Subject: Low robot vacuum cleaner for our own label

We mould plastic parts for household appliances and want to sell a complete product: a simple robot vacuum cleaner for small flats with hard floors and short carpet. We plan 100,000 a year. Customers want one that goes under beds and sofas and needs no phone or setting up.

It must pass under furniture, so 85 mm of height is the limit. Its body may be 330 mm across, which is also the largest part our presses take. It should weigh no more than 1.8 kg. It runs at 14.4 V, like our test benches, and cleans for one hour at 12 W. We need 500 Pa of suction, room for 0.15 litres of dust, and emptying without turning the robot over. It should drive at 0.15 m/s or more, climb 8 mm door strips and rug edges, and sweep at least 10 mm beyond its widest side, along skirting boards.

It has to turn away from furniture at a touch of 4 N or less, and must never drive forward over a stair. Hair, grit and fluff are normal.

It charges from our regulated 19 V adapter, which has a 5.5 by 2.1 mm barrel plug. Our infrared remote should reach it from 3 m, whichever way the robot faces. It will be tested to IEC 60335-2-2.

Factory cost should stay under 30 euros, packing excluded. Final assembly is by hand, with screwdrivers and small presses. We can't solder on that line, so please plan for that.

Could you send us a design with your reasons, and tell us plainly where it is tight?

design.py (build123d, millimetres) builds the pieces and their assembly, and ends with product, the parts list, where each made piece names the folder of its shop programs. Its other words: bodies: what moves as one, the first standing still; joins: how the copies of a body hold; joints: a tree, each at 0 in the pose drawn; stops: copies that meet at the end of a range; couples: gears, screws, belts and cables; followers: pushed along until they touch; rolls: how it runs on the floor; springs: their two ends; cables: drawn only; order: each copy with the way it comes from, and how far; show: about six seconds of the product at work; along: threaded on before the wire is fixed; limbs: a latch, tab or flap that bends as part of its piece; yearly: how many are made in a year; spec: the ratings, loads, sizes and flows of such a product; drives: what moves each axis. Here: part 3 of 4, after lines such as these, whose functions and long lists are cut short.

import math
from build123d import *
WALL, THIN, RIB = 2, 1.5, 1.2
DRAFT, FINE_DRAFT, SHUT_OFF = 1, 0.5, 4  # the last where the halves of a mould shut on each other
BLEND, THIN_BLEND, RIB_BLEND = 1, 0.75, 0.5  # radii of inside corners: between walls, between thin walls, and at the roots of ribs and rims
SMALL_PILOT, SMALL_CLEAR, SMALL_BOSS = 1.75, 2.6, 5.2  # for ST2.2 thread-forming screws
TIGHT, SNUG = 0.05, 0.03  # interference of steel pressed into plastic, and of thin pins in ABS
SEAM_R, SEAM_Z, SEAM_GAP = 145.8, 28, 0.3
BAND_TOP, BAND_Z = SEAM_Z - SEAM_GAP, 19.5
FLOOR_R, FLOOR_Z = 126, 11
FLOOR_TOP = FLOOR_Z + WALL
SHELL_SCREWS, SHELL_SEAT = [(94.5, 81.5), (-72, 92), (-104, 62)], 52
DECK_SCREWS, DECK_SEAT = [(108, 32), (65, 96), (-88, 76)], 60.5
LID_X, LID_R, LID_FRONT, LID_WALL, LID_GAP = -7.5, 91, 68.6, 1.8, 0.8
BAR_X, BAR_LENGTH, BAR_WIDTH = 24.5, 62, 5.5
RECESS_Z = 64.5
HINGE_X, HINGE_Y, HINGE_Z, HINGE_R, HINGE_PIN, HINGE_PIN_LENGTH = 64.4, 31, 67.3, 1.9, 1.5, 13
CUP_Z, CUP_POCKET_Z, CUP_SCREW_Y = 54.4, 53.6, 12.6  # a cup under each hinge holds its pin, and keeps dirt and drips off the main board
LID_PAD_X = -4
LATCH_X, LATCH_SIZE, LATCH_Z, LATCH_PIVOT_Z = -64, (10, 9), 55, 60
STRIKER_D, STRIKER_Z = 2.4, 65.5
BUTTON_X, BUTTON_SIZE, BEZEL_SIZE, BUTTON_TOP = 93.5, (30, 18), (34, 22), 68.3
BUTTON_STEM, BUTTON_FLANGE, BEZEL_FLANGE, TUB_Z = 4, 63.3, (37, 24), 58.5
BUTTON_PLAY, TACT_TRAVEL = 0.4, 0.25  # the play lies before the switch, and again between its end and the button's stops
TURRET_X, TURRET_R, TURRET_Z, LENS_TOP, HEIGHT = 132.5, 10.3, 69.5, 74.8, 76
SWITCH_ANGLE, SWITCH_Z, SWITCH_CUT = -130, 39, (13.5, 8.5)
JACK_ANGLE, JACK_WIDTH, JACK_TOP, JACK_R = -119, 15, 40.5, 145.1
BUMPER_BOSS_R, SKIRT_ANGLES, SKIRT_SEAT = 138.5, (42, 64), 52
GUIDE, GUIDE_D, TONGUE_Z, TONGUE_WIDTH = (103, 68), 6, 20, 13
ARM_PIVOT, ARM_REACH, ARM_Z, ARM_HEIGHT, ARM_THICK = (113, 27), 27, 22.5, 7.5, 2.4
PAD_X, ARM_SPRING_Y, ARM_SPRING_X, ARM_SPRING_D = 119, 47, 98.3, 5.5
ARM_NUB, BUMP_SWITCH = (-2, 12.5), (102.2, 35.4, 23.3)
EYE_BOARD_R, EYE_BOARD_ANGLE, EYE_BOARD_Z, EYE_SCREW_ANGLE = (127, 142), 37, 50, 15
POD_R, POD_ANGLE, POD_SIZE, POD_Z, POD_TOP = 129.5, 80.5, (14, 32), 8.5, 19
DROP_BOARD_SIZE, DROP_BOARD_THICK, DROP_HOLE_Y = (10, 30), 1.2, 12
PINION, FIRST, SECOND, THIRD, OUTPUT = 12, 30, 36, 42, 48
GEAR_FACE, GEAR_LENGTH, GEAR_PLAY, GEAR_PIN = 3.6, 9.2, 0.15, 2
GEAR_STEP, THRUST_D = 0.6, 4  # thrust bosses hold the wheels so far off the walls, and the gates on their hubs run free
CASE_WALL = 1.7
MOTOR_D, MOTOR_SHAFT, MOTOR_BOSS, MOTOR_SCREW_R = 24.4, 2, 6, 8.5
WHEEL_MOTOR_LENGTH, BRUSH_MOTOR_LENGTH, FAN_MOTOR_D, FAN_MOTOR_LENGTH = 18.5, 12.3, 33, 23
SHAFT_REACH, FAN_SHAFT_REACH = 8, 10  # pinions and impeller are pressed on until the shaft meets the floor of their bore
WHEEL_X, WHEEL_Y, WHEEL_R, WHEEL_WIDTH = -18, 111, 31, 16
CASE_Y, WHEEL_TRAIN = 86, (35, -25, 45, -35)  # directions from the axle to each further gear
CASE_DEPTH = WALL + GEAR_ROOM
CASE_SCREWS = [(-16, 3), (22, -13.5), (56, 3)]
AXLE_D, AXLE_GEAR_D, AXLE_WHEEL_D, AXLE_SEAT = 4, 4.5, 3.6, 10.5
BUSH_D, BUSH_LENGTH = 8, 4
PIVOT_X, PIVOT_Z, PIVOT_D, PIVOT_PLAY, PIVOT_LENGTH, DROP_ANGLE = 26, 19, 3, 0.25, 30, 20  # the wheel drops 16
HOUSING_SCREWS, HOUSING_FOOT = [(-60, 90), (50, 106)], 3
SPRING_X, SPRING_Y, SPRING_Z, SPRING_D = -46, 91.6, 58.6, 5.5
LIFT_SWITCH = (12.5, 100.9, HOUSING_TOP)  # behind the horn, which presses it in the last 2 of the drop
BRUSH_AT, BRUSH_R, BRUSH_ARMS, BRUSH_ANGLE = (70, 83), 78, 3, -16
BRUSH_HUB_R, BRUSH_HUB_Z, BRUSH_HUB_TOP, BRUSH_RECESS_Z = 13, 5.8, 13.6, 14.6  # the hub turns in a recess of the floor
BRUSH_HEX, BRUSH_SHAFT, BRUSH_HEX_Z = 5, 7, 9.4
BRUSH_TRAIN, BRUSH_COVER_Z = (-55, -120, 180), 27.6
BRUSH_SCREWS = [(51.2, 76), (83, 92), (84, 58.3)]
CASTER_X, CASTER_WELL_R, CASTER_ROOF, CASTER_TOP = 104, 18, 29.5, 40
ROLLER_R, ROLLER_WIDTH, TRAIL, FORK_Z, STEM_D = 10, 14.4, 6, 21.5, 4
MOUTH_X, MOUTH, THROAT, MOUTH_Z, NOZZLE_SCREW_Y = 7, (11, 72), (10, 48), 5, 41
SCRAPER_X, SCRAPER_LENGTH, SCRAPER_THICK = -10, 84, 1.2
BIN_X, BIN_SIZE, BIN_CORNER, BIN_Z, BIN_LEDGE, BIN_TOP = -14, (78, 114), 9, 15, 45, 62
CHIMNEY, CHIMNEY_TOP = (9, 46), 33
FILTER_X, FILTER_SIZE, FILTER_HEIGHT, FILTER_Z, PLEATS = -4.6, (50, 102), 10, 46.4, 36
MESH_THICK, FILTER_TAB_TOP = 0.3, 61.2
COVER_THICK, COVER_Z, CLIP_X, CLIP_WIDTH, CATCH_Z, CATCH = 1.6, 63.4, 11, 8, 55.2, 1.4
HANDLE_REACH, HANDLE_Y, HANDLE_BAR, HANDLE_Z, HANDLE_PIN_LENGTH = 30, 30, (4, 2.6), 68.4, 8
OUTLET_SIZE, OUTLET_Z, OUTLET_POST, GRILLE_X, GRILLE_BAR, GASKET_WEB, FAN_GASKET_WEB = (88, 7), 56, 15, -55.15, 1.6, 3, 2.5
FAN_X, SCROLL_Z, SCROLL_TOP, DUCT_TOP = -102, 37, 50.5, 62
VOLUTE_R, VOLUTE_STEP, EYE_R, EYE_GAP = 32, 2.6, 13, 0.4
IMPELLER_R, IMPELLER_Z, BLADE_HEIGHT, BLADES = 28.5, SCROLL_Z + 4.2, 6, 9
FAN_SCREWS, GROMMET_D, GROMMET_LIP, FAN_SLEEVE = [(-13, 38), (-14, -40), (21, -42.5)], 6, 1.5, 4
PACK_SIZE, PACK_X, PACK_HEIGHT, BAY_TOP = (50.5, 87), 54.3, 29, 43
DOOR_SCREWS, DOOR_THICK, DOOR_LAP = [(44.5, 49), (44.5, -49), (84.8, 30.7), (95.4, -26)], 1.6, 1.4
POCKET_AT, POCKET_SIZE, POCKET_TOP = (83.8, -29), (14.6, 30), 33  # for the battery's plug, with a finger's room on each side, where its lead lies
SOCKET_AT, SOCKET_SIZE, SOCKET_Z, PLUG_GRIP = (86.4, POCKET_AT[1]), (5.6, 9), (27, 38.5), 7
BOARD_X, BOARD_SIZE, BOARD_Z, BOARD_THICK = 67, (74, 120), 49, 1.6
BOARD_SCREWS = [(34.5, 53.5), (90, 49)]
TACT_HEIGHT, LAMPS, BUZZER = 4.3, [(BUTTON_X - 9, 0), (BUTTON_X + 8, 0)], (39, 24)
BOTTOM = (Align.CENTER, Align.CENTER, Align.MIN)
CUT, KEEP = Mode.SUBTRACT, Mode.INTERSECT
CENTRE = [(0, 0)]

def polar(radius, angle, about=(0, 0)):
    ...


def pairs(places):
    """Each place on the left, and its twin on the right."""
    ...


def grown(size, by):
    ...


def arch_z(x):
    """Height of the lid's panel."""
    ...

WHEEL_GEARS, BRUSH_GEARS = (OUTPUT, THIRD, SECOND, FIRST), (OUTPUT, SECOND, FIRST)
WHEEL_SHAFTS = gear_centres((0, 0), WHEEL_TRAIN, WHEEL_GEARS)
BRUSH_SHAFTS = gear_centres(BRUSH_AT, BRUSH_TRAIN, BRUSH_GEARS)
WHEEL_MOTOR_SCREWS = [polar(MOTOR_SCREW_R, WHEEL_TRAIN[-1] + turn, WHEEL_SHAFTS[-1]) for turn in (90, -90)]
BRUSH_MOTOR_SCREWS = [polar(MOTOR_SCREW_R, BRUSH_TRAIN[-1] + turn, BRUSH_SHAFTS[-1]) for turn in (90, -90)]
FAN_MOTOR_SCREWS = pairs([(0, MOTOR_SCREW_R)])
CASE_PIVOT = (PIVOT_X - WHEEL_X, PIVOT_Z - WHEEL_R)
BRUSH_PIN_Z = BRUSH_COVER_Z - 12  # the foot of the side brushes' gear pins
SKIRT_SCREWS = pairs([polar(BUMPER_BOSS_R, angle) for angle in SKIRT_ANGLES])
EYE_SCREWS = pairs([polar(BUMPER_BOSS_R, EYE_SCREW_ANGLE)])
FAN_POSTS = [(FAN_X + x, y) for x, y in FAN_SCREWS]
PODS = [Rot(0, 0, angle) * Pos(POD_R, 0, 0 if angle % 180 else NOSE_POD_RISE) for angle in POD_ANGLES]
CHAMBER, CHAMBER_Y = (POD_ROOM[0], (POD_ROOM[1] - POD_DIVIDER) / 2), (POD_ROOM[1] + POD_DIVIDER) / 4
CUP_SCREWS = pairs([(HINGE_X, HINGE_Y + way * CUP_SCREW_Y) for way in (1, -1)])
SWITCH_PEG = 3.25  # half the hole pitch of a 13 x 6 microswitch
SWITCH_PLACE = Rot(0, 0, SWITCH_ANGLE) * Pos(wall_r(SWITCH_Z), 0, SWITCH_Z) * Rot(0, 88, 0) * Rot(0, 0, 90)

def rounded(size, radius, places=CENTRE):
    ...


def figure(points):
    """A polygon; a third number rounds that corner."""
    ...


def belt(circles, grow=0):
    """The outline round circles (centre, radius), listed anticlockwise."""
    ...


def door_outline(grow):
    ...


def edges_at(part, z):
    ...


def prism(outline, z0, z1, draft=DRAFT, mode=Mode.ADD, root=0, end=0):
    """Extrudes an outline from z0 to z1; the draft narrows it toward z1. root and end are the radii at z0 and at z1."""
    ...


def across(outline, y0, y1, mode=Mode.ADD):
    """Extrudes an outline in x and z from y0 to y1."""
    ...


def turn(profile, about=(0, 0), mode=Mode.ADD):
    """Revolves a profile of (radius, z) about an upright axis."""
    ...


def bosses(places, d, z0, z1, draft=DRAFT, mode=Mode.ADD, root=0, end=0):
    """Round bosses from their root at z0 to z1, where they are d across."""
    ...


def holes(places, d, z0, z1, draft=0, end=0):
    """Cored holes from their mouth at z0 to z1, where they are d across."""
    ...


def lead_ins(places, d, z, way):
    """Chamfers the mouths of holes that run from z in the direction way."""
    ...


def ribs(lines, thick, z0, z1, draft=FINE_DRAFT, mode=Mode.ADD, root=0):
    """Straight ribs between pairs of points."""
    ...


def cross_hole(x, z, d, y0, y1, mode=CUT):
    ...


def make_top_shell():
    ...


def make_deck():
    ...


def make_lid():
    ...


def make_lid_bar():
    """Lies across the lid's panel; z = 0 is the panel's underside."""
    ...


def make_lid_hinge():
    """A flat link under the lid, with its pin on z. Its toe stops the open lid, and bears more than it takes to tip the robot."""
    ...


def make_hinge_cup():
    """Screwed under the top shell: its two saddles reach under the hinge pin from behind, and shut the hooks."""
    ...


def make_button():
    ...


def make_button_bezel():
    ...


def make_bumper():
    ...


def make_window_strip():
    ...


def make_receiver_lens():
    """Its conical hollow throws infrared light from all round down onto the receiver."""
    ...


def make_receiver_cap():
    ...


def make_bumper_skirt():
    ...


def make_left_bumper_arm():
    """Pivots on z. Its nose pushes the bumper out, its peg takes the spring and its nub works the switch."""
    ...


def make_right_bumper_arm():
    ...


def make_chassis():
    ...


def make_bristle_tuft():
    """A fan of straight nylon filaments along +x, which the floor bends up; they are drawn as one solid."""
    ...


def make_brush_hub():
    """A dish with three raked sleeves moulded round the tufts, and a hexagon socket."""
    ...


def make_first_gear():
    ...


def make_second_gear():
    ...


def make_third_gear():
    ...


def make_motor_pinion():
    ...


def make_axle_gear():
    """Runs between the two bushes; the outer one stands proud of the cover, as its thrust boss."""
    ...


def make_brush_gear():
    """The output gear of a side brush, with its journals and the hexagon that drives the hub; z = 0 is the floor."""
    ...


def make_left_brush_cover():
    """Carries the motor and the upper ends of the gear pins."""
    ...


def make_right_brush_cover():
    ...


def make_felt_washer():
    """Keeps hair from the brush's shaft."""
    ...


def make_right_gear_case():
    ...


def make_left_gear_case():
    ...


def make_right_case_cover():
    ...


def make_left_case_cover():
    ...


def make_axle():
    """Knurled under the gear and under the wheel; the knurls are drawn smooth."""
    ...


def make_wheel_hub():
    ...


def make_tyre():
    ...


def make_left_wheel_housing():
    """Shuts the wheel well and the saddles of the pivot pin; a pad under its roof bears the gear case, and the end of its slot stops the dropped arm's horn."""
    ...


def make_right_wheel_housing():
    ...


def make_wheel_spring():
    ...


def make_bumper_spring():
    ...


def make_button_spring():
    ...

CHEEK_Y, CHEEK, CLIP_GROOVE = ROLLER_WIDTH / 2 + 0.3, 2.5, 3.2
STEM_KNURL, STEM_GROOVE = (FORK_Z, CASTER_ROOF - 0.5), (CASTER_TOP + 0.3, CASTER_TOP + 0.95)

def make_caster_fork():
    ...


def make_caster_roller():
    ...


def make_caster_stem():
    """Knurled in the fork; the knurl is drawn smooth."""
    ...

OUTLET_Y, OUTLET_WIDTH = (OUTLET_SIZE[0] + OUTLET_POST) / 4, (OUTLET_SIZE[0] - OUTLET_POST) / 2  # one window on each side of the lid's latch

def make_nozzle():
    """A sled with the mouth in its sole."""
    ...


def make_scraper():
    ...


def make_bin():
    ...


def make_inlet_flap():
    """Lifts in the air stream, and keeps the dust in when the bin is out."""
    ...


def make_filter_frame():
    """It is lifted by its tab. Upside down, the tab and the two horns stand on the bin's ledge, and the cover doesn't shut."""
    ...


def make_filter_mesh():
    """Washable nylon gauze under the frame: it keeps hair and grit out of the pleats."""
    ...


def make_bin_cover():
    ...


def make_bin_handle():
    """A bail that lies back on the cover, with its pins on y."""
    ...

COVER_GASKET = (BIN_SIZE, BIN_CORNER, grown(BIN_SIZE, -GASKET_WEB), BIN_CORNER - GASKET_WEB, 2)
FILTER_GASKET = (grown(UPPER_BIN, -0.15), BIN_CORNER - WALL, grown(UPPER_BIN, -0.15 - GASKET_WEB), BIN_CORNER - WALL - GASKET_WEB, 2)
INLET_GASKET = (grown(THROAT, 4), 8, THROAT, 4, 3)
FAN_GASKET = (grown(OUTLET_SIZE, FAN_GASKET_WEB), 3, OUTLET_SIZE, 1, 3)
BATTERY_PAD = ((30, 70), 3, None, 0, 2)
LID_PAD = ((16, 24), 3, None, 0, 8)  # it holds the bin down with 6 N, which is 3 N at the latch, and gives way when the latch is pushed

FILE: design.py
def gasket(outside, corner, inside, inner_corner, thick):
    with BuildPart() as sheet:
        prism(rounded(outside, corner), 0, thick, 0)
        if inside:
            prism(rounded(inside, inner_corner), 0, thick, 0, CUT)
    return sheet.part


def make_cover_gasket():
    return gasket(*COVER_GASKET)


def make_filter_gasket():
    return gasket(*FILTER_GASKET)


def make_lid_pad():
    return gasket(*LID_PAD)


def make_inlet_gasket():
    return gasket(*INLET_GASKET)


def make_fan_gasket():
    return gasket(*FAN_GASKET)


def make_battery_pad():
    return gasket(*BATTERY_PAD)


def make_battery_door():
    with BuildPart() as door:
        prism(door_outline(0), 0, DOOR_THICK, 0)
        holes(DOOR_SCREWS, SMALL_CLEAR, 0, DOOR_THICK)
    return door.part


# Fan, which turns anticlockwise about z and blows out toward +y

DUCT_Z, GRILLE, ISLAND = SCROLL_TOP + THIN, GRILLE_X - FAN_X, [(LATCH_X - FAN_X, 0)]
GRILLE_SLOT = (OUTLET_WIDTH - GRILLE_BAR) / 2
GRILLE_SLOTS = pairs([(GRILLE - 0.9, OUTLET_Y + way * (GRILLE_SLOT + GRILLE_BAR) / 2) for way in (1, -1)])
SHROUD_Z = IMPELLER_Z + 1.4 + BLADE_HEIGHT


def volute(grow, mouth=36):
    """Three arcs, each a step wider, and the straight outlet."""
    half, tongue = VOLUTE_STEP / 2, 17 - grow
    radius = VOLUTE_R + grow
    start = math.degrees(math.acos((tongue + half) / radius))
    with BuildSketch() as outline:
        with BuildLine():
            first = CenterArc((-half, -half), radius, start, 180 - start)
            CenterArc((half, -half), radius + VOLUTE_STEP, 180, 90)
            last = CenterArc((half, half), radius + 2 * VOLUTE_STEP, 270, 90)
            Polyline(last @ 1, ((last @ 1).X, mouth), (tongue, mouth), first @ 0)
        make_face()
        fillet(outline.vertices().sort_by_distance(first @ 0)[0], 3 - grow)
    return outline.sketch


def duct_outline(grow, front):
    with BuildSketch() as outline:
        add(belt([((0, 0), EYE_R + 4.5), ((GRILLE + 3, -OUTLET_SIZE[0] / 2 - 1.5), 2), ((GRILLE + 3, OUTLET_SIZE[0] / 2 + 1.5), 2)], grow))
        with Locations((front, 0)):
            Rectangle(GRILLE, 2 * OUTLET_SIZE[0], align=(Align.MIN, Align.CENTER), mode=CUT)
    return outline.sketch


def make_fan_scroll():
    with BuildPart() as scroll:
        prism(volute(CASE_WALL + 0.2), SCROLL_Z, SCROLL_TOP)
        ribs([((x / 2, y / 2), (x, y)) for x, y in FAN_SCREWS], 11, SCROLL_Z, SCROLL_Z + THIN, 0)
        bosses(FAN_SCREWS, 11, SCROLL_Z, SCROLL_Z + THIN, 0)
        fillet(edges_at(scroll, SCROLL_Z + THIN).filter_by(lambda edge: edge.geom_type == GeomType.CIRCLE and edge.radius > VOLUTE_R), RIB_BLEND)
        prism(volute(0, 40), SCROLL_TOP, SCROLL_Z + WALL, mode=CUT, end=BLEND)
        holes(FAN_SCREWS, GROMMET_D, SCROLL_Z, SCROLL_Z + THIN)
        holes(CENTRE, MOTOR_BOSS + 0.1, SCROLL_Z, SCROLL_Z + WALL)
        holes(FAN_MOTOR_SCREWS, 2.4, SCROLL_Z, SCROLL_Z + WALL)
    return scroll.part


def make_fan_cover():
    with BuildPart() as cover:
        prism(volute(CASE_WALL), SCROLL_TOP, DUCT_Z, 0)
        prism(duct_outline(THIN, GRILLE - CASE_WALL - 0.15), SCROLL_TOP, DUCT_Z, 0)
        prism(volute(-0.1), SCROLL_TOP, SCROLL_TOP - 0.6, 0)  # places it in the scroll
        prism(volute(-1.1, 40), SCROLL_TOP, SCROLL_TOP - 0.6, 0, CUT)
        prism(rounded(grown(LATCH_SIZE, 0.4), 0.5, ISLAND), DUCT_Z, DUCT_Z + 0.6, 0)  # places the duct
        holes(CENTRE, 2 * (EYE_R + RIB + EYE_GAP), SCROLL_TOP, DUCT_Z)
    return cover.part


def make_fan_duct():
    """Leads the air from the grille, on both sides of the lid's latch, to the fan's eye."""
    low = OUTLET_Z - OUTLET_SIZE[1] / 2 - FAN_GASKET_WEB
    with BuildPart() as duct:
        prism(duct_outline(THIN, 2 * GRILLE), DUCT_Z, DUCT_TOP, end=THIN + THIN_BLEND)
        split(bisect_by=Plane.YZ.offset(GRILLE - 1), keep=Keep.BOTTOM)
        prism(duct_outline(0, GRILLE - CASE_WALL), DUCT_Z, DUCT_TOP - THIN, mode=CUT, end=THIN_BLEND)
        prism(rounded((CASE_WALL, OUTLET_SIZE[0] + 2 * FAN_GASKET_WEB + 2), 0, [(GRILLE - CASE_WALL / 2, 0)]), low, DUCT_TOP + 0.2, FINE_DRAFT)
        prism(rounded(grown(LATCH_SIZE, 2.4), 1.5, ISLAND), DUCT_TOP - THIN, DUCT_Z, root=THIN_BLEND)
        prism(rounded(grown(LATCH_SIZE, 0.7), 0.6, ISLAND), DUCT_TOP, DUCT_Z, mode=CUT)
        with Locations(*[(x, y, OUTLET_Z) for x, y in GRILLE_SLOTS]):
            Box(2.2, GRILLE_SLOT, OUTLET_SIZE[1], mode=CUT)
    return duct.part


def make_impeller():
    """Backward-curved blades; their inner ends centre the shroud."""
    with BuildPart() as impeller:
        bosses(CENTRE, 2 * IMPELLER_R, IMPELLER_Z, IMPELLER_Z + 1.4, 0)
        with BuildSketch() as blades:
            for angle in (360 * k / BLADES for k in range(BLADES)):
                with BuildLine(mode=Mode.PRIVATE):
                    middle = ThreePointArc(polar(EYE_R - 1.5, angle), polar(20, angle - 32), polar(IMPELLER_R - 0.8, angle - 53))
                SlotArc(middle, RIB + 0.1)
        prism(blades.sketch, IMPELLER_Z + 1.4, SHROUD_Z + 1, root=THIN_BLEND)
        bosses(CENTRE, 2 * IMPELLER_R, IMPELLER_Z, SHROUD_Z + 1, 0, KEEP)
        turn([(EYE_R - 0.05, SHROUD_Z), (IMPELLER_R, SHROUD_Z), (IMPELLER_R, SHROUD_Z + 1), (EYE_R - 0.05, SHROUD_Z + 1)], mode=CUT)
        bosses(CENTRE, 5.2, IMPELLER_Z + 1.4, SCROLL_Z + FAN_SHAFT_REACH + RIB, 3, root=THIN_BLEND)
        holes(CENTRE, MOTOR_SHAFT - SNUG, IMPELLER_Z, SCROLL_Z + FAN_SHAFT_REACH)
        lead_ins(CENTRE, MOTOR_SHAFT - SNUG, IMPELLER_Z, 1)
    return impeller.part


def make_impeller_shroud():
    with BuildPart() as shroud:
        turn([(EYE_R, SHROUD_Z), (IMPELLER_R, SHROUD_Z), (IMPELLER_R, SHROUD_Z + 1.1), (EYE_R + RIB, SHROUD_Z + 1.1), (EYE_R + RIB, DUCT_Z - 0.4), (EYE_R, DUCT_Z - 0.4)])
    return shroud.part


# Boards and sensor windows


def make_main_board():
    with BuildPart() as board:
        prism(rounded(BOARD_SIZE, 2), 0, BOARD_THICK, 0)
        holes([(x - BOARD_X, y) for x, y in pairs(BOARD_SCREWS)], 3.2, 0, BOARD_THICK)
    return board.part


def make_bumper_board():
    inner, outer = EYE_BOARD_R
    with BuildPart() as board:
        with BuildSketch():
            with BuildLine():
                arcs = [CenterArc((0, 0), radius, -EYE_BOARD_ANGLE, 2 * EYE_BOARD_ANGLE) for radius in (inner, outer)]
                for end in (0, 1):
                    Line(arcs[0] @ end, arcs[1] @ end)
            make_face()
        extrude(amount=BOARD_THICK)
        holes(EYE_SCREWS, 2.7, 0, BOARD_THICK)
    return board.part


def make_drop_sensor_board():
    with BuildPart() as board:
        prism(rounded(DROP_BOARD_SIZE, 2), 0, DROP_BOARD_THICK, 0)
        holes(pairs([(0, DROP_HOLE_Y)]), 2.7, 0, DROP_BOARD_THICK)
    return board.part


def make_drop_sensor_window():
    """One pane in each chamber, so that no light is piped from the emitter to the receiver."""
    with BuildPart() as window:
        prism(rounded(grown(CHAMBER, -0.2), 1), 0, RIB, 0)
    return window.part


# Bought parts


def pan_screw(d, length, head, high, point):
    """The head bears on z = 0, and the shank points down."""
    with BuildPart() as screw:
        turn([(0, -length), (d / 2 - point * 0.45, -length), (d / 2, point - length), (d / 2, 0), (head / 2, 0), (head / 2, high * 0.55), (head * 0.33, high), (0, high)])
        with Locations((0, 0, high)):
            for angle in (0, 90):
                Box(head * 0.5, d * 0.22, high, rotation=(0, 0, angle), mode=CUT)
    return screw.part


def ring(outer, inner, height):
    with BuildPart() as part:
        bosses(CENTRE, outer, 0, height, 0)
        holes(CENTRE, inner, 0, height)
    return part.part


def knurl(d, z0, z1):
    """A straight knurl, for a pin that is pressed into plastic."""
    with BuildSketch() as grooves:
        with PolarLocations(d / 2, 12):
            Rectangle(d / 10, d / 10, rotation=45)
    prism(grooves.sketch, z0, z1, 0, CUT)


def dowel(d, length, *knurls):
    with BuildPart() as pin:
        bosses(CENTRE, d, 0, length, 0)
        chamfer(pin.edges().filter_by(GeomType.CIRCLE), d / 10)
        for stretch in knurls:
            knurl(d, *stretch)
    return pin.part


def make_e_clip():
    with BuildPart() as clip:
        add(ring(7, CLIP_GROOVE, 0.6))
        prism(figure([(0, -1.3), (4, -1.7), (4, 1.7), (0, 1.3)]), 0, 0.6, 0, CUT)
    return clip.part


def make_grommet():
    with BuildPart() as grommet:
        top = THIN + GROMMET_LIP
        turn([(2, -GROMMET_LIP), (4.5, -GROMMET_LIP, 0.7), (4.5, 0), (GROMMET_D / 2, 0), (GROMMET_D / 2, THIN), (4.5, THIN), (4.5, top, 0.7), (2, top)])
    return grommet.part


def motor_can(d, length, encoder=False):
    """Seats on z = 0, with its two threads on x and its shaft toward +z."""
    with BuildPart() as motor:
        turn([(0, 1.2), (MOTOR_BOSS / 2, 1.2), (MOTOR_BOSS / 2, 0), (d / 2, 0, 0.9), (d / 2, 2.5 - length), (d / 2 - 0.5, 2.5 - length), (d / 2 - 0.5, -length), (0, -length)])
        prism(rounded((2.4, 0.4), 0, pairs([(0, d / 3)])), -length, -length - 2.5, 0)  # terminals
        if encoder:
            bosses(CENTRE, d - 2, -length - 0.8, -length - 2, 0)
            prism(rounded((1.6, 4), 0, [(6.5, 0)]), -length - 2, -length - 5, 0)  # Hall sensor
        holes(CENTRE, MOTOR_SHAFT + 0.04, 1.2, -length - 3 if encoder else -length + 2)
        holes([(MOTOR_SCREW_R, 0), (-MOTOR_SCREW_R, 0)], 2, 0, -3)
    return motor.part


def motor_shaft(reach, length, encoder=False):
    with BuildPart() as shaft:
        bosses(CENTRE, MOTOR_SHAFT, reach, -length - 2.6 if encoder else 2.1 - length, 0)
        chamfer(shaft.edges().group_by(Axis.Z)[-1], 0.2)
        knurl(MOTOR_SHAFT, reach - 5, reach - 1.5)
        if encoder:
            bosses(CENTRE, 9, -length - 2.6, -length - 5, 0)  # magnet disc
    return shaft.part


def make_battery():
    """Two layers of six AA cells in a shrink sleeve."""
    cell = PACK_HEIGHT / 2
    with BuildPart() as pack:
        with BuildSketch(Plane.YZ):
            with Locations((0, cell)):
                Rectangle(PACK_SIZE[1] - cell, PACK_HEIGHT - 3)
                Rectangle(PACK_SIZE[1] - 3, cell)
                with GridLocations(cell, cell, 6, 2):
                    Circle(cell / 2)
        extrude(amount=PACK_SIZE[0] / 2, both=True)
    return pack.part


def make_battery_socket():
    """A latching three-pole socket that snaps into the roof of the pocket from above."""
    (low, high), half = SOCKET_Z, SOCKET_SIZE[1] / 2
    with BuildPart() as socket:
        prism(rounded(SOCKET_SIZE, 0.3), low, high, 0)
        prism(rounded(grown(SOCKET_SIZE, 1), 0.5), POCKET_TOP + WALL, POCKET_TOP + WALL + 1, 0)
        for way in (1, -1):
            extrude((Plane.YZ * figure([(way * half, POCKET_TOP - 0.05), (way * (half + 0.6), POCKET_TOP - 0.1), (way * half, POCKET_TOP - 4)])).faces(), 1.5, both=True)
        prism(rounded(grown(SOCKET_SIZE, -0.7), 0), low, low + 6, 0, CUT)
        prism(rounded((SOCKET_SIZE[0], 2.4), 0), low + 1.5, low + 3.5, 0, CUT)
    return socket.part


def make_battery_plug():
    low, half = SOCKET_Z[0], SOCKET_SIZE[0] / 2 - 0.75
    with BuildPart() as plug:
        prism(rounded(SOCKET_SIZE, 0.3), low, low - PLUG_GRIP, 0)
        prism(rounded(grown(SOCKET_SIZE, -0.75), 0), low, low + 5.8, 0)
        across(figure([(-half, low + 1.55), (-half - 0.4, low + 1.6), (-half, low + 3.3)]), -1, 1)
    return plug.part


def make_filter():
    pitch = FILTER_SIZE[1] / (2 * PLEATS)
    folds = [(k * pitch - FILTER_SIZE[1] / 2, (FILTER_HEIGHT - 1.6) * (k % 2)) for k in range(2 * PLEATS + 1)]
    with BuildPart() as media:
        extrude((Plane.YZ * figure([*folds, *[(y, z + 1.6) for y, z in folds[::-1]]])).faces(), FILTER_SIZE[0] / 2, both=True)
    return media.part


LEVER_HINGE, LEVER_LIFT, LEVER_TRAVEL, SWITCH_THICK = (-5.4, 5.3), 12.5, 10.5, 5.8
LEVER_PRESSED = 1.4  # as the bumper's arms hold their switches at rest, so that a knock uses the whole stroke


def make_microswitch():
    """Lies on a broad side, with the origin between its holes and the lever at +y."""
    with BuildPart() as case:
        prism(rounded((12.8, 6.5), 0.4, [(0, 1.75)]), 0, SWITCH_THICK, 0)
        holes([(SWITCH_PEG, 0), (-SWITCH_PEG, 0)], 2, 0, SWITCH_THICK)
        holes([LEVER_HINGE], 1.3, 1.2, SWITCH_THICK - 1.2)
        prism(rounded((0.5, 3.5), 0, [(x, -3.25) for x in (-5.08, 0, 5.08)]), 2.3, 3.5, 0)  # terminals
    return case.part


def make_microswitch_lever():
    """Its hinge lies on z."""
    with BuildPart() as lever:
        bosses(CENTRE, 1.2, 1.3, SWITCH_THICK - 1.3, 0)
        prism(rounded((10.8, 0.3), 0, [(5.4, 0)]), 1.3, SWITCH_THICK - 1.3, 0)
    return lever.part


def make_start_switch():
    with BuildPart() as body:
        prism(rounded((6, 6), 0.3), 0, 3.5, 0)
        prism(rounded((9, 0.7), 0, pairs([(0, 2.25)])), 0, 0.3, 0)
        holes(CENTRE, 3.6, 3.5, 2.5 - TACT_TRAVEL)
    return body.part


def make_start_plunger():
    with BuildPart() as plunger:
        bosses(CENTRE, 3.5, 2.5, TACT_HEIGHT, 0)
    return plunger.part


def make_power_switch():
    """The rim seats on z = 0; it snaps into a cut-out of 13.5 x 8.5."""
    end = SWITCH_CUT[0] / 2 - 0.2
    with BuildPart() as housing:
        prism(rounded((15, 10.5), 1), 0, THIN, 0)
        chamfer(housing.edges().group_by(Axis.Z)[-1], 0.5)
        prism(rounded(grown(SWITCH_CUT, -0.15), 0), 0, -10.5, 0)
        for way in (1, -1):
            across(figure([(way * end, -1.9), (way * (end + 0.75), -2.5), (way * end, -6.8)]), -1.9, 1.9)
        prism(rounded((11.2, 6.8), 0), THIN, -4, 0, CUT)
        cross_hole(0, 0.75, 1.3, -3.9, 3.9)
        prism(rounded((0.8, 2.8), 0, [(0, 0), (5, 0)]), -10.5, -16.5, 0)
    return housing.part


def make_power_rocker():
    """Tips about y."""
    with BuildPart() as rocker:
        with BuildSketch(Plane.XZ):
            Circle(5.45)
            Polygon((0, 1.05), (5.45, 2.1), (5.45, -2), (-5.45, -2), (-5.45, 2.1), align=None, mode=KEEP)
        extrude(amount=3.25, both=True)
        cross_hole(0, 0, 1.2, -3.8, 3.8, Mode.ADD)
    return rocker.part


def make_jack():
    """For a 5.5 x 2.1 barrel plug. Its face lies on x = 0; its collar is trapped behind the wall."""
    height, middle = JACK_TOP - BAND_TOP, (JACK_TOP + BAND_TOP) / 2
    with BuildPart() as jack:
        with Locations((-1, 0, middle)):
            Box(2, JACK_WIDTH, height)
        with Locations((-2.65, 0, middle + 0.15)):
            Box(1.3, JACK_WIDTH + 3, height - 0.3)
        with Locations((-8.5, 0, SEAM_Z + 5.5)):
            Box(11, 9.6, 11)
        with Locations((-15.5, 3, middle), (-15.5, -3, middle)):
            Box(3, 0.4, 2.4)
        with Locations(Location((0, 0, middle), (0, -90, 0))):
            Cylinder(3.2, 9.5, align=BOTTOM, mode=CUT)
        with Locations(Location((-1, 0, middle), (0, -90, 0))):
            Cylinder(1, 9, align=BOTTOM)
    return jack.part


LATCH_PIVOT_X, LATCH_OPEN = -3.1, 12

def make_latch():
    """A push-push latch. Its sprung plunger, which the striker rests on, and the cam that opens its jaw are not drawn apart."""
    with BuildPart() as latch:
        prism(rounded(LATCH_SIZE, 0.3), LATCH_Z, RECESS_Z, 0)
        prism(rounded(grown(LATCH_SIZE, 1), 0.5), RECESS_Z, STRIKER_Z, 0)
        for way in (1, -1):
            side = way * LATCH_SIZE[1] / 2
            extrude((Plane.YZ * figure([(side, RECESS_Z - WALL - 0.05), (side + way * 0.5, RECESS_Z - WALL - 0.1), (side, RECESS_Z - 6)])).faces(), 2, both=True)
        prism(rounded((3.2, 3.2), 0, [(LATCH_PIVOT_X - 0.4, 0)]), LATCH_PIVOT_Z - 1, STRIKER_Z, 0, CUT)
        cross_hole(LATCH_PIVOT_X, LATCH_PIVOT_Z, 1.1, -3, 3)
    return latch.part


def make_latch_jaw():
    x, hook = LATCH_PIVOT_X, STRIKER_Z + 1.25
    with BuildPart() as jaw:
        across(figure([(x - 0.5, LATCH_PIVOT_Z - 0.6), (x + 0.5, LATCH_PIVOT_Z - 0.6), (x + 0.5, hook), (-1.4, hook), (-1.4, hook + 0.3), (x + 0.3, hook + 1.1), (x - 0.5, hook + 1.1)]), -1.5, 1.5)
        cross_hole(x, LATCH_PIVOT_Z, 1, -2.9, 2.9, Mode.ADD)
    return jaw.part


def make_striker():
    top = arch_z(LATCH_X) - LID_WALL + 0.4
    with BuildPart() as striker:
        turn([(0, STRIKER_Z), (1.4, STRIKER_Z), (2.2, STRIKER_Z + 0.8), (2.2, STRIKER_Z + 1.2), (STRIKER_D / 2, STRIKER_Z + 1.2), (STRIKER_D / 2, top), (0, top)])
    return striker.part


# Places. Of each pair, copy 1 is on the left and copy 2 on the right.

SIDES = (1, -1)
FLIP = Rot(180, 0, 0)
ALONG_X = Rot(0, 90, 0)
ROCKER_TILT = 11


def level(places, z):
    return [Pos(x, y, z) for x, y in places]


def gear_angles(start, directions, wheels):
    """How each shaft of a train stands, so that its teeth mesh."""
    angles = [start]
    for direction, teeth in zip(directions, wheels):
        angles.append(direction + 180 - (180 - teeth * (direction - angles[-1])) / PINION)
    return angles


WHEEL_PHASES = gear_angles(0, WHEEL_TRAIN, WHEEL_GEARS)
BRUSH_PHASES = gear_angles(BRUSH_ANGLE, BRUSH_TRAIN, BRUSH_GEARS)


def on_arms(points, z, angle=0):
    """Places on both swing arms; z runs outward from the motor's seat."""
    return [Plane((WHEEL_X, side * CASE_Y, WHEEL_R), x_dir=(1, 0, 0), z_dir=(0, side, 0)).location * Pos(u, -side * v, z) * Rot(0, 0, -side * angle) for side in SIDES for u, v in points]


def wheel_shafts(k, z):
    return on_arms([WHEEL_SHAFTS[k]], z, WHEEL_PHASES[k])


def brush_shafts(k, z):
    x, y = BRUSH_SHAFTS[k]
    return [Pos(x, side * y, z) * Rot(0, 0, side * BRUSH_PHASES[k]) for side in SIDES]


def flipped(places):
    return [place * FLIP for place in places]


def switches(at, pointing):
    """A pair of microswitches whose levers face forward, and point outward (1) or inward (-1)."""
    x, y, z = at
    return [Pos(x, side * y, z + SWITCH_THICK / 2) * Rot(0, 0, 90 * side * pointing) * Rot(90 + 90 * side * pointing, 0, 0) * Pos(0, 0, -SWITCH_THICK / 2) for side in SIDES]


def levers(cases, pressed):
    return [case * Pos(*LEVER_HINGE) * Rot(0, 0, LEVER_LIFT - pressed) for case in cases]


GEAR_Z, BRUSH_GEAR_TOP = WALL + GEAR_PLAY, BRUSH_COVER_Z - GEAR_PLAY
BRUSH_MOTOR_Z = BRUSH_COVER_Z + WALL
WHEEL_MOTORS = on_arms(WHEEL_SHAFTS[-1:], 0, WHEEL_TRAIN[-1] + 90)
BRUSH_MOTORS = [Pos(BRUSH_SHAFTS[-1][0], side * BRUSH_SHAFTS[-1][1], BRUSH_MOTOR_Z) * Rot(0, 0, side * (BRUSH_TRAIN[-1] + 90)) * FLIP for side in SIDES]
FAN_MOTOR = Pos(FAN_X, 0, SCROLL_Z) * Rot(0, 0, 90)
LIFT_SWITCHES, BUMP_SWITCHES = switches(LIFT_SWITCH, -1), switches(BUMP_SWITCH, 1)
LIFT_LEVERS, BUMP_LEVERS = levers(LIFT_SWITCHES, 0), levers(BUMP_SWITCHES, LEVER_PRESSED)
ROCKER = SWITCH_PLACE * Pos(0, 0, 0.75)
JACK = Rot(0, 0, JACK_ANGLE) * Pos(JACK_R, 0)
POST_TOPS = level(pairs([GUIDE]), TONGUE_Z + WALL + 0.3) + level(pairs([ARM_PIVOT]), ARM_Z + ARM_HEIGHT + 0.3)
SLEEVE_TOP, WASHER = SCROLL_Z - GROMMET_LIP + FAN_SLEEVE, 0.8
BOARD_TOP, ARM_SPRING_Z = BOARD_Z + BOARD_THICK, ARM_Z + ARM_HEIGHT / 2

if __name__ == "__main__":
    screw, long_screw = pan_screw(2.9, 9.5, 5.5, 2.4, 2.3), pan_screw(2.9, 13, 5.5, 2.4, 2.3)
    small_screw, motor_screw = pan_screw(2.2, 6.5, 4.2, 1.83, 1.76), pan_screw(2, 4, 4, 1.6, 0.3)
    switch_screw, sleeve = pan_screw(1.7, 10, 3.2, 1.41, 1.36), ring(4, 3.1, FAN_SLEEVE)
    first_gear, second_gear, third_gear, axle_gear, brush_gear, pinion = make_first_gear(), make_second_gear(), make_third_gear(), make_axle_gear(), make_brush_gear(), make_motor_pinion()
    axle, wheel_hub, tyre, brush_hub, tuft, felt = make_axle(), make_wheel_hub(), make_tyre(), make_brush_hub(), make_bristle_tuft(), make_felt_washer()
    wheel_motor, wheel_shaft = motor_can(MOTOR_D, WHEEL_MOTOR_LENGTH, True), motor_shaft(SHAFT_REACH, WHEEL_MOTOR_LENGTH, True)
    brush_motor, brush_shaft = motor_can(MOTOR_D, BRUSH_MOTOR_LENGTH), motor_shaft(SHAFT_REACH, BRUSH_MOTOR_LENGTH)
    gear_pin, pivot_pin, hinge_pin = dowel(GEAR_PIN, 14), dowel(PIVOT_D, PIVOT_LENGTH, (3, CASE_DEPTH - 3)), dowel(HINGE_PIN, HINGE_PIN_LENGTH, (5, HINGE_PIN_LENGTH - 5))
    bush, washer, grommet, hinge = ring(BUSH_D, AXLE_D, BUSH_LENGTH), ring(9, 3.2, WASHER), make_grommet(), make_lid_hinge()
    microswitch, lever, drop_window, drop_board = make_microswitch(), make_microswitch_lever(), make_drop_sensor_window(), make_drop_sensor_board()
    wheel_spring, bumper_spring, hinge_cup, handle_pin = make_wheel_spring(), make_bumper_spring(), make_hinge_cup(), dowel(HINGE_PIN, HANDLE_PIN_LENGTH, (2.5, HANDLE_PIN_LENGTH - 2.5))
    left_arm, right_arm = on_arms(CENTRE, 0)
    assembly = Compound(children=[
        Pos() * make_chassis(),  # Chassis-1
        Pos() * make_top_shell(),  # Top shell-1
        *[place * screw for place in flipped(level(pairs(SHELL_SCREWS), SHELL_SEAT - WALL))],  # Shell screw
        Pos() * make_deck(),  # Deck-1
        *[place * small_screw for place in flipped(level(pairs(DECK_SCREWS), DECK_SEAT - THIN))],  # Deck screw
        Pos(BUTTON_X, 0) * make_button(),  # Button-1
        Pos(BUTTON_X, 0) * make_button_bezel(),  # Button bezel-1
        Pos(BUTTON_X, 0, TUB_Z) * make_button_spring(),  # Button spring-1
        SWITCH_PLACE * make_power_switch(),  # Power switch-1
        ROCKER * Rot(0, -ROCKER_TILT, 0) * make_power_rocker(),  # Power rocker-1
        JACK * make_jack(),  # Charging jack-1
        Pos() * make_lid(),  # Lid-1
        Pos(BAR_X, 0, arch_z(BAR_X) - LID_WALL) * Rot(0, 2, 0) * make_lid_bar(),  # Lid bar-1
        *[Pos(HINGE_X, side * HINGE_Y, HINGE_Z) * Rot(90, 0, 0) * hinge for side in SIDES],  # Lid hinge
        *[Pos(HINGE_X, side * (HINGE_Y - HINGE_PIN_LENGTH / 2), HINGE_Z) * Rot(-90 * side, 0, 0) * hinge_pin for side in SIDES],  # Hinge pin
        *[Pos(0, side * HINGE_Y) * hinge_cup for side in SIDES],  # Hinge cup
        *[place * small_screw for place in flipped(level(CUP_SCREWS, CUP_Z))],  # Hinge cup screw
        Pos(LID_PAD_X, 0, arch_z(LID_PAD_X) - LID_WALL) * Rot(0, 0.5, 0) * FLIP * make_lid_pad(),  # Lid pad-1
        Pos(LATCH_X, 0) * make_striker(),  # Latch striker-1
        Pos(LATCH_X, 0) * make_latch(),  # Latch-1
        Pos(LATCH_X, 0) * make_latch_jaw(),  # Latch jaw-1
        Pos() * make_bumper(),  # Bumper-1
        Pos() * make_window_strip(),  # Window strip-1
        Pos(TURRET_X, 0) * make_receiver_lens(),  # Receiver lens-1
        Pos(TURRET_X, 0) * make_receiver_cap(),  # Receiver cap-1
        Pos(0, 0, EYE_BOARD_Z) * make_bumper_board(),  # Bumper board-1
        *[place * small_screw for place in flipped(level(EYE_SCREWS, EYE_BOARD_Z))],  # Bumper board screw
        Pos() * make_bumper_skirt(),  # Bumper skirt-1
        *[place * small_screw for place in flipped(level(SKIRT_SCREWS, SKIRT_SEAT - THIN))],  # Skirt screw
        Pos(ARM_PIVOT[0], ARM_PIVOT[1], ARM_Z) * make_left_bumper_arm(),  # Left bumper arm-1
        Pos(ARM_PIVOT[0], -ARM_PIVOT[1], ARM_Z) * make_right_bumper_arm(),  # Right bumper arm-1
        *[Pos(ARM_SPRING_X, side * ARM_SPRING_Y, ARM_SPRING_Z) * ALONG_X * bumper_spring for side in SIDES],  # Bumper spring
        *[place * washer for place in POST_TOPS],  # Post washer
        *[place * Pos(0, 0, WASHER) * screw for place in POST_TOPS],  # Post screw
        *[place * microswitch for place in BUMP_SWITCHES],  # Bump switch
        *[place * lever for place in BUMP_LEVERS],  # Bump switch lever
        *[Pos(x, side * (y + SWITCH_PEG), z + SWITCH_THICK) * switch_screw for x, y, z in (LIFT_SWITCH, BUMP_SWITCH) for side in SIDES],  # Switch screw
        left_arm * make_left_gear_case(),  # Left gear case-1
        right_arm * make_right_gear_case(),  # Right gear case-1
        left_arm * Pos(0, 0, CASE_DEPTH) * make_left_case_cover(),  # Left case cover-1
        right_arm * Pos(0, 0, CASE_DEPTH) * make_right_case_cover(),  # Right case cover-1
        *[place * small_screw for place in on_arms(CASE_SCREWS, CASE_DEPTH + WALL)],  # Case screw
        *[place * bush for place in on_arms(CENTRE, WALL - BUSH_LENGTH)],  # Inner bush
        *[place * bush for place in on_arms(CENTRE, CASE_DEPTH - GEAR_STEP)],  # Outer bush
        *[place * pivot_pin for place in on_arms([CASE_PIVOT], 0)],  # Pivot pin
        *[place * wheel_motor for place in WHEEL_MOTORS],  # Wheel motor
        *[place * wheel_shaft for place in WHEEL_MOTORS],  # Wheel motor shaft
        *[place * motor_screw for place in on_arms(WHEEL_MOTOR_SCREWS, WALL)],  # Wheel motor screw
        *[place * gear_pin for place in on_arms(WHEEL_SHAFTS[1:-1], 0)],  # Wheel gear pin
        *[place * gear_pin for place in level(pairs(BRUSH_SHAFTS[1:-1]), BRUSH_PIN_Z)],  # Brush gear pin
        *[place * pinion for place in wheel_shafts(4, WALL + GEAR_STEP) + flipped(brush_shafts(3, BRUSH_COVER_Z - GEAR_STEP))],  # Motor pinion
        *[place * first_gear for place in wheel_shafts(3, GEAR_Z) + flipped(brush_shafts(2, BRUSH_GEAR_TOP))],  # First gear
        *[place * second_gear for place in flipped(wheel_shafts(2, GEAR_Z + GEAR_LENGTH)) + brush_shafts(1, BRUSH_GEAR_TOP - GEAR_LENGTH)],  # Second gear
        *[place * third_gear for place in wheel_shafts(1, GEAR_Z)],  # Third gear
        *[place * axle_gear for place in wheel_shafts(0, GEAR_Z)],  # Axle gear
        *[place * axle for place in wheel_shafts(0, 0)],  # Axle
        *[place * wheel_hub for place in wheel_shafts(0, WHEEL_Y - CASE_Y)],  # Wheel hub
        *[place * tyre for place in wheel_shafts(0, WHEEL_Y - CASE_Y)],  # Tyre
        Pos() * make_left_wheel_housing(),  # Left wheel housing-1
        Pos() * make_right_wheel_housing(),  # Right wheel housing-1
        *[place * screw for place in level(pairs(HOUSING_SCREWS), PIVOT_Z + HOUSING_FOOT)],  # Housing screw
        *[Pos(SPRING_X, side * SPRING_Y, SPRING_Z) * ALONG_X * wheel_spring for side in SIDES],  # Wheel spring
        *[place * microswitch for place in LIFT_SWITCHES],  # Lift switch
        *[place * lever for place in LIFT_LEVERS],  # Lift switch lever
        Pos(0, 0, BRUSH_COVER_Z) * make_left_brush_cover(),  # Left brush cover-1
        Pos(0, 0, BRUSH_COVER_Z) * make_right_brush_cover(),  # Right brush cover-1
        *[place * small_screw for place in level(pairs(BRUSH_SCREWS), BRUSH_MOTOR_Z)],  # Brush cover screw
        *[place * brush_motor for place in BRUSH_MOTORS],  # Brush motor
        *[place * brush_shaft for place in BRUSH_MOTORS],  # Brush motor shaft
        *[place * motor_screw for place in flipped(level(pairs(BRUSH_MOTOR_SCREWS), BRUSH_COVER_Z))],  # Brush motor screw
        *[place * brush_gear for place in brush_shafts(0, 0)],  # Brush gear
        *[place * felt for place in brush_shafts(0, BRUSH_HUB_TOP)],  # Felt washer
        *[place * brush_hub for place in brush_shafts(0, 0)],  # Brush hub
        *[place * Rot(0, 0, 360 * k / BRUSH_ARMS) * tuft for place in brush_shafts(0, 0) for k in range(BRUSH_ARMS)],  # Bristle tuft
        *[place * small_screw for place in flipped(brush_shafts(0, BRUSH_HEX_Z - RIB))],  # Brush screw
        Pos(CASTER_X, 0) * make_caster_fork(),  # Caster fork-1
        Pos(CASTER_X, 0) * make_caster_stem(),  # Caster stem-1
        Pos(CASTER_X, 0, STEM_GROOVE[0]) * Rot(0, 0, 180) * make_e_clip(),  # Caster clip-1
        Pos(CASTER_X - TRAIL, 0, ROLLER_R) * Rot(90, 0, 0) * make_caster_roller(),  # Caster roller-1
        Pos(CASTER_X - TRAIL, 10, ROLLER_R) * Rot(90, 0, 0) * dowel(GEAR_PIN, 20, (0.4, 2.2)),  # Roller pin-1
        Pos(MOUTH_X, 0) * make_nozzle(),  # Nozzle-1
        Pos(MOUTH_X + SCRAPER_X, 0) * make_scraper(),  # Scraper-1
        *[place * small_screw for place in level(pairs([(MOUTH_X, NOZZLE_SCREW_Y)]), FLOOR_TOP)],  # Nozzle screw
        Pos(MOUTH_X, 0, FLOOR_TOP) * make_inlet_gasket(),  # Inlet gasket-1
        Pos(BIN_X, 0) * make_bin(),  # Bin-1
        Pos(BIN_X, 0, CHIMNEY_TOP) * make_inlet_flap(),  # Inlet flap-1
        Pos(BIN_X, 0, FILTER_Z - FILTER_GASKET[-1]) * make_filter_gasket(),  # Filter gasket-1
        Pos(BIN_X, 0, FILTER_Z) * make_filter_frame(),  # Filter frame-1
        Pos(BIN_X + FILTER_X, 0, FILTER_Z + THIN) * make_filter(),  # Filter-1
        Pos(BIN_X + FILTER_X, 0, FILTER_Z - MESH_THICK) * make_filter_mesh(),  # Filter mesh-1
        Pos(BIN_X, 0, COVER_Z - COVER_GASKET[-1]) * make_cover_gasket(),  # Cover gasket-1
        Pos(BIN_X, 0) * make_bin_cover(),  # Bin cover-1
        Pos(BIN_X, 0, HANDLE_Z) * make_bin_handle(),  # Bin handle-1
        *[Pos(BIN_X, side * (HANDLE_Y - HANDLE_PIN_LENGTH / 2), HANDLE_Z) * Rot(-90 * side, 0, 0) * handle_pin for side in SIDES],  # Handle pin
        Plane.YZ.location * Pos(0, OUTLET_Z, GRILLE_X) * make_fan_gasket(),  # Fan gasket-1
        Pos(FAN_X, 0) * make_fan_duct(),  # Fan duct-1
        Pos(FAN_X, 0) * make_fan_cover(),  # Fan cover-1
        Pos(FAN_X, 0) * make_fan_scroll(),  # Fan scroll-1
        Pos(FAN_X, 0) * make_impeller(),  # Impeller-1
        Pos(FAN_X, 0) * make_impeller_shroud(),  # Impeller shroud-1
        FAN_MOTOR * motor_can(FAN_MOTOR_D, FAN_MOTOR_LENGTH),  # Fan motor-1
        FAN_MOTOR * motor_shaft(FAN_SHAFT_REACH, FAN_MOTOR_LENGTH),  # Fan motor shaft-1
        *[Pos(FAN_X, 0) * place * motor_screw for place in level(FAN_MOTOR_SCREWS, SCROLL_Z + WALL)],  # Fan motor screw
        *[place * grommet for place in level(FAN_POSTS, SCROLL_Z)],  # Fan grommet
        *[place * sleeve for place in level(FAN_POSTS, SLEEVE_TOP - FAN_SLEEVE)],  # Fan sleeve
        *[place * washer for place in level(FAN_POSTS, SLEEVE_TOP)],  # Fan washer
        *[place * long_screw for place in level(FAN_POSTS, SLEEVE_TOP + WASHER)],  # Fan screw
        Pos(PACK_X, 0, FLOOR_Z + DOOR_THICK) * make_battery(),  # Battery-1
        Pos(*SOCKET_AT) * make_battery_socket(),  # Battery socket-1
        Pos(*SOCKET_AT) * make_battery_plug(),  # Battery plug-1
        Pos(PACK_X, 0, BAY_TOP - BATTERY_PAD[-1]) * make_battery_pad(),  # Battery pad-1
        Pos(0, 0, FLOOR_Z) * make_battery_door(),  # Battery door-1
        *[place * small_screw for place in flipped(level(DOOR_SCREWS, FLOOR_Z))],  # Door screw
        Pos(BOARD_X, 0, BOARD_Z) * make_main_board(),  # Main board-1
        Pos(BUTTON_X, 0, BOARD_TOP) * make_start_switch(),  # Start switch-1
        Pos(BUTTON_X, 0, BOARD_TOP) * make_start_plunger(),  # Start plunger-1
        *[place * screw for place in level(pairs(BOARD_SCREWS), BOARD_TOP)],  # Board screw
        *[place * Pos(0, side * CHAMBER_Y, POD_Z + 1) * drop_window for place in PODS for side in SIDES],  # Drop sensor window
        *[place * Pos(0, 0, POD_TOP + DROP_BOARD_THICK) * FLIP * drop_board for place in PODS],  # Drop sensor board
        *[place * Pos(0, side * DROP_HOLE_Y, POD_TOP + DROP_BOARD_THICK) * small_screw for place in PODS for side in SIDES],  # Drop sensor screw
    ])


# Product

UP, DOWN, FORWARD, BACK, LEFT, RIGHT = (0, 0, 1), (0, 0, -1), (1, 0, 0), (-1, 0, 0), (0, 1, 0), (0, -1, 0)
PINK, BLACK, WHITE = "#e8c0cc paint", "black plastic", "white plastic"


def made(name, material, finish, **more):
    return {name: {"folder": name.lower().replace(" ", "_"), "material": material, "finish": finish, **more}}


def bought(names, sold_as, **more):
    return {name: {"bought": sold_as, **more} for name in names.split(", ")}


def motor(name, sold_as, grams):
    threads = [{"male": False, "d": 2, "pitch": 0.4, "from": [x, 0, 0], "to": [x, 0, -3]} for x in (MOTOR_SCREW_R, -MOTOR_SCREW_R)]
    return bought(name, sold_as, material="steel", finish="zinc steel", grams=grams, threads=threads) | bought(f"{name} shaft", sold_as, material="steel", finish="steel", grams=round(grams / 70, 1))


def copies(name, count, first=1):
    return [f"{name}-{k}" for k in range(first, first + count)]


def spot(place, *point):
    return [round(value, 2) for value in (place * Pos(*point)).position]


def hinge_joint(name, on, at, axis, **more):
    return {"name": name, "type": "hinge", "on": on, "moves": name, "at": at, "axis": axis, **more}


def slide_joint(name, at, axis, travel, **more):
    return {"name": name, "type": "slide", "on": "frame", "moves": name, "at": at, "axis": axis, "range": [0, travel], **more}


def put(names, way=None, travel=60, **more):
    step = {"put": [names] if isinstance(names, str) else names, **more}
    return {**step, "from": way, "travel": travel} if way else step


def group(name, *steps):
    return {"group": name, "steps": list(steps)}


MICROSWITCH, TACT = "lever microswitch KW10, 12.8 x 6.5 x 5.8, 30 V 1 A", "tactile switch 6 x 6 x 4.3, surface mount, 1.6 N"
ROCKER_SWITCH, PUSH_LATCH = "snap-in rocker switch KCD11, 15 x 10.5, 1-pole, 3 A", "miniature push-push latch 10 x 9, snap-in, with striker"
PIECES = {
    **made("Chassis", "ABS", BLACK), **made("Top shell", "ABS", PINK), **made("Deck", "ABS", PINK), **made("Battery door", "ABS", BLACK),
    **made("Lid", "ABS", "#ddb0bc paint"), **made("Lid bar", "ABS", WHITE), **made("Lid hinge", "PC", "#ddb0bc plastic"), **made("Lid pad", "foam", "dark grey foam"),
    **made("Hinge cup", "PC", BLACK), **made("Button", "PC", "#ccd4dc plastic"), **made("Button bezel", "ABS", "chrome"),
    **made("Bumper", "ABS", PINK), **made("Bumper skirt", "ABS", BLACK), **made("Window strip", "PC", "#b4bcc0 plastic"),
    **made("Receiver lens", "PC", "clear"), **made("Receiver cap", "ABS", PINK), **made("Drop sensor window", "PC", "clear"),
    **made("Left bumper arm", "acetal (POM)", WHITE), **made("Right bumper arm", "acetal (POM)", WHITE),
    **made("Left gear case", "ABS", "grey plastic"), **made("Right gear case", "ABS", "grey plastic"),
    **made("Left case cover", "ABS", "grey plastic"), **made("Right case cover", "ABS", "grey plastic"),
    **made("Left wheel housing", "ABS", BLACK), **made("Right wheel housing", "ABS", BLACK),
    **made("Left brush cover", "PA6-GF30", "grey plastic"), **made("Right brush cover", "PA6-GF30", "grey plastic"),
    **made("Motor pinion", "PA6", "#e8e0c8 plastic"), **made("First gear", "acetal (POM)", WHITE), **made("Second gear", "PA6", "#e8e0c8 plastic"),
    **made("Third gear", "acetal (POM)", WHITE), **made("Axle gear", "PA6", "#e8e0c8 plastic"), **made("Brush gear", "acetal (POM)", WHITE),
    **made("Axle", "cold-heading steel C10C", "nickel"), **made("Wheel hub", "ABS", "grey plastic"), **made("Tyre", "TPE", "black rubber"),
    **made("Brush hub", "PP", BLACK), **made("Felt washer", "felt", "grey felt"),
    **made("Caster fork", "acetal (POM)", BLACK), **made("Caster roller", "PA6", WHITE), **made("Caster stem", "cold-heading steel C10C", "nickel"),
    **made("Nozzle", "ABS", BLACK), **made("Scraper", "rubber EPDM", "black rubber"),
    **made("Bin", "PC", "clear"), **made("Bin cover", "ABS", "grey plastic"), **made("Filter frame", "ABS", WHITE), **made("Inlet flap", "rubber", "black rubber"),
    **made("Inlet gasket", "foam", "dark grey foam"), **made("Cover gasket", "foam", "dark grey foam"), **made("Fan gasket", "foam", "dark grey foam"), **made("Battery pad", "foam", "dark grey foam"),
    **made("Filter gasket", "foam", "dark grey foam"), **made("Filter mesh", "fabric", "white fabric"), **made("Bin handle", "ABS", "grey plastic"),
    **made("Fan scroll", "ABS", BLACK), **made("Fan cover", "ABS", BLACK), **made("Fan duct", "ABS", BLACK), **made("Impeller", "ABS", WHITE), **made("Impeller shroud", "ABS", WHITE),
    **made("Wheel spring", "spring steel", "steel"), **made("Bumper spring", "stainless steel 304", "stainless steel"), **made("Button spring", "stainless steel 304", "stainless steel"),
    **made("Main board", "FR4", "green plastic"), **made("Bumper board", "FR4", "green plastic"), **made("Drop sensor board", "FR4", "green plastic"),
    **motor("Wheel motor", "brushed DC motor 320, 12 V 1.5 W, 6500 rpm, knurled shaft, with Hall encoder", 32),
    **motor("Brush motor", "brushed DC motor 300, 12 V 0.6 W, 4800 rpm, knurled shaft", 22),
    **motor("Fan motor", "brushed DC motor 33 x 23, 12 V 6 W, 12000 rpm, knurled shaft", 60),
    **bought("Battery", "NiMH battery pack 14.4 V 1.3 Ah, 12 AA cells, with thermistor and resettable fuse", material="steel", finish="#3c9a50 plastic", grams=290),
    **bought("Battery socket", "latching panel socket, 3 poles at 2.5, 3 A, snap-in", material="pa66", finish=BLACK, grams=0.6),
    **bought("Battery plug", "latching cable plug, 3 poles at 2.5, 3 A", material="pa66", finish=BLACK, grams=0.5),
    **bought("Filter", "pleated HEPA filter paper E11, 102 x 50 x 10", material="paper", finish="white paper", grams=5),
    **bought("Bristle tuft", "tuft of nylon 6 filaments 0.15, 70 long, fused at the root", material="PA6", finish=WHITE, grams=0.6, flexible=True),
    **bought("Bump switch, Lift switch", MICROSWITCH, material="pbt", finish=BLACK, grams=0.5),
    **bought("Bump switch lever, Lift switch lever", MICROSWITCH, material="stainless steel 301", finish="stainless steel", grams=0.1),
    **bought("Start switch", TACT, material="pa6", finish=BLACK, grams=0.25), **bought("Start plunger", TACT, material="pom", finish="grey plastic", grams=0.03),
    **bought("Power switch", ROCKER_SWITCH, material="pa66", finish=BLACK, grams=1.4), **bought("Power rocker", ROCKER_SWITCH, material="pa66", finish=BLACK, grams=0.5),
    **bought("Charging jack", "DC barrel socket 5.5 x 2.1, slide-in, 24 V 2.5 A", material="pbt", finish=BLACK, grams=2),
    **bought("Latch", PUSH_LATCH, material="pom", finish=BLACK, grams=1), **bought("Latch jaw", PUSH_LATCH, material="pom", finish=BLACK, grams=0.1),
    **bought("Latch striker", PUSH_LATCH, material="pc", finish=BLACK, grams=0.1),
    **bought("Inner bush, Outer bush", "sintered bronze bush 4 x 8 x 4", material="sintered bronze SINT-A50, oil-soaked", finish="bronze, brass-coloured", grams=1),
    **bought("Fan grommet", "rubber grommet for a 6 mm hole, 6 x 4, 1.5 mm panel", material="rubber", finish="black rubber", grams=0.23, flexible=True),
    **bought("Fan sleeve", "plain brass spacer 4 x 3.1 x 4", material="brass", finish="brass", grams=0.17),
    **bought("Post washer, Fan washer", "large or penny washer ISO7093 M3, 9 x 0.8, zinc steel", material="mild steel", finish="zinc steel", grams=0.35),
    **bought("Shell screw, Post screw, Housing screw, Board screw", "TAPPING 2.9x9.5"), **bought("Fan screw", "TAPPING 2.9x13"), **bought("Switch screw", "TAPPING 1.7x10"),
    **bought("Deck screw, Hinge cup screw, Skirt screw, Bumper board screw, Case screw, Brush cover screw, Brush screw, Nozzle screw, Door screw, Drop sensor screw", "TAPPING 2.2x6.5"),
    **bought("Wheel motor screw, Brush motor screw, Fan motor screw", "ISO7045 M2x4"),  # their thread lock is a dry nylon patch, which doesn't craze ABS
    **bought("Wheel gear pin, Brush gear pin", "ISO2338 2x14"),
    **bought("Roller pin", "hinge pin 2 x 20 for plastics, knurled at one end", material="mild steel", finish="nickel", grams=0.5),
    **bought("Pivot pin", "hinge pin 3 x 30 for plastics, knurled at one end", material="mild steel", finish="nickel", grams=1.6),
    **bought("Hinge pin", "hinge pin 1.5 x 13 for plastics, knurled in the middle", material="stainless steel 304", finish="stainless steel", grams=0.18),
    **bought("Handle pin", "hinge pin 1.5 x 8 for plastics, knurled in the middle", material="stainless steel 304", finish="stainless steel", grams=0.11),
    **bought("Caster clip", "DIN6799 3.2"),
}

BODIES = {
    "frame": ["Chassis-1"],
    "lid": ["Lid-1", "Lid bar-1", "Lid pad-1", "Latch striker-1", *copies("Lid hinge", 2), *copies("Hinge pin", 2)],
    "latch": ["Latch jaw-1"], "button": ["Button-1"], "start": ["Start plunger-1"], "power": ["Power rocker-1"],
    "bumper": ["Bumper-1", "Bumper skirt-1", "Window strip-1", "Receiver lens-1", "Receiver cap-1", "Bumper board-1", *copies("Bumper board screw", 2), *copies("Skirt screw", 4)],
    "caster": ["Caster fork-1", "Caster stem-1", "Caster clip-1", "Roller pin-1"], "roller": ["Caster roller-1"],
    "fan": ["Fan motor shaft-1", "Impeller-1", "Impeller shroud-1"],
    "bin": ["Bin-1", "Inlet flap-1", "Filter gasket-1", "Filter frame-1", "Filter-1", "Filter mesh-1", "Cover gasket-1", "Bin cover-1"], "handle": ["Bin handle-1", *copies("Handle pin", 2)],
}
JOINS = [
    ["Lid bar-1", "Lid-1", "weld"], ["Latch striker-1", "Lid-1", "glue"], ["Latch-1", "Top shell-1", "snap"], ["Power switch-1", "Top shell-1", "snap"],
    ["Window strip-1", "Bumper-1", "glue"], ["Receiver lens-1", "Bumper-1", "glue"], ["Receiver cap-1", "Receiver lens-1", "glue"],
    ["Caster stem-1", "Caster fork-1", "press"], ["Roller pin-1", "Caster fork-1", "press"], ["Caster clip-1", "Caster stem-1", "snap"],
    ["Impeller-1", "Fan motor shaft-1", "press"], ["Impeller shroud-1", "Impeller-1", "weld"], ["Fan cover-1", "Fan scroll-1", "weld"], ["Fan duct-1", "Fan cover-1", "weld"],
    ["Fan gasket-1", "Fan duct-1", "glue"], ["Inlet gasket-1", "Chassis-1", "glue"], ["Battery pad-1", "Chassis-1", "glue"], ["Lid pad-1", "Lid-1", "glue"],
    ["Battery socket-1", "Chassis-1", "snap"], ["Battery plug-1", "Battery socket-1", "snap"], ["Filter gasket-1", "Filter frame-1", "glue"],
    ["Inlet flap-1", "Bin-1", "glue"], ["Filter-1", "Filter frame-1", "glue"], ["Filter mesh-1", "Filter frame-1", "glue"], ["Cover gasket-1", "Bin cover-1", "glue"], ["Bin cover-1", "Bin-1", "snap"], ["Start switch-1", "Main board-1", "solder"],
    *[[pin, "Chassis-1", "press"] for pin in copies("Brush gear pin", 4)], *[[window, "Chassis-1", "glue"] for window in copies("Drop sensor window", 8)],
]
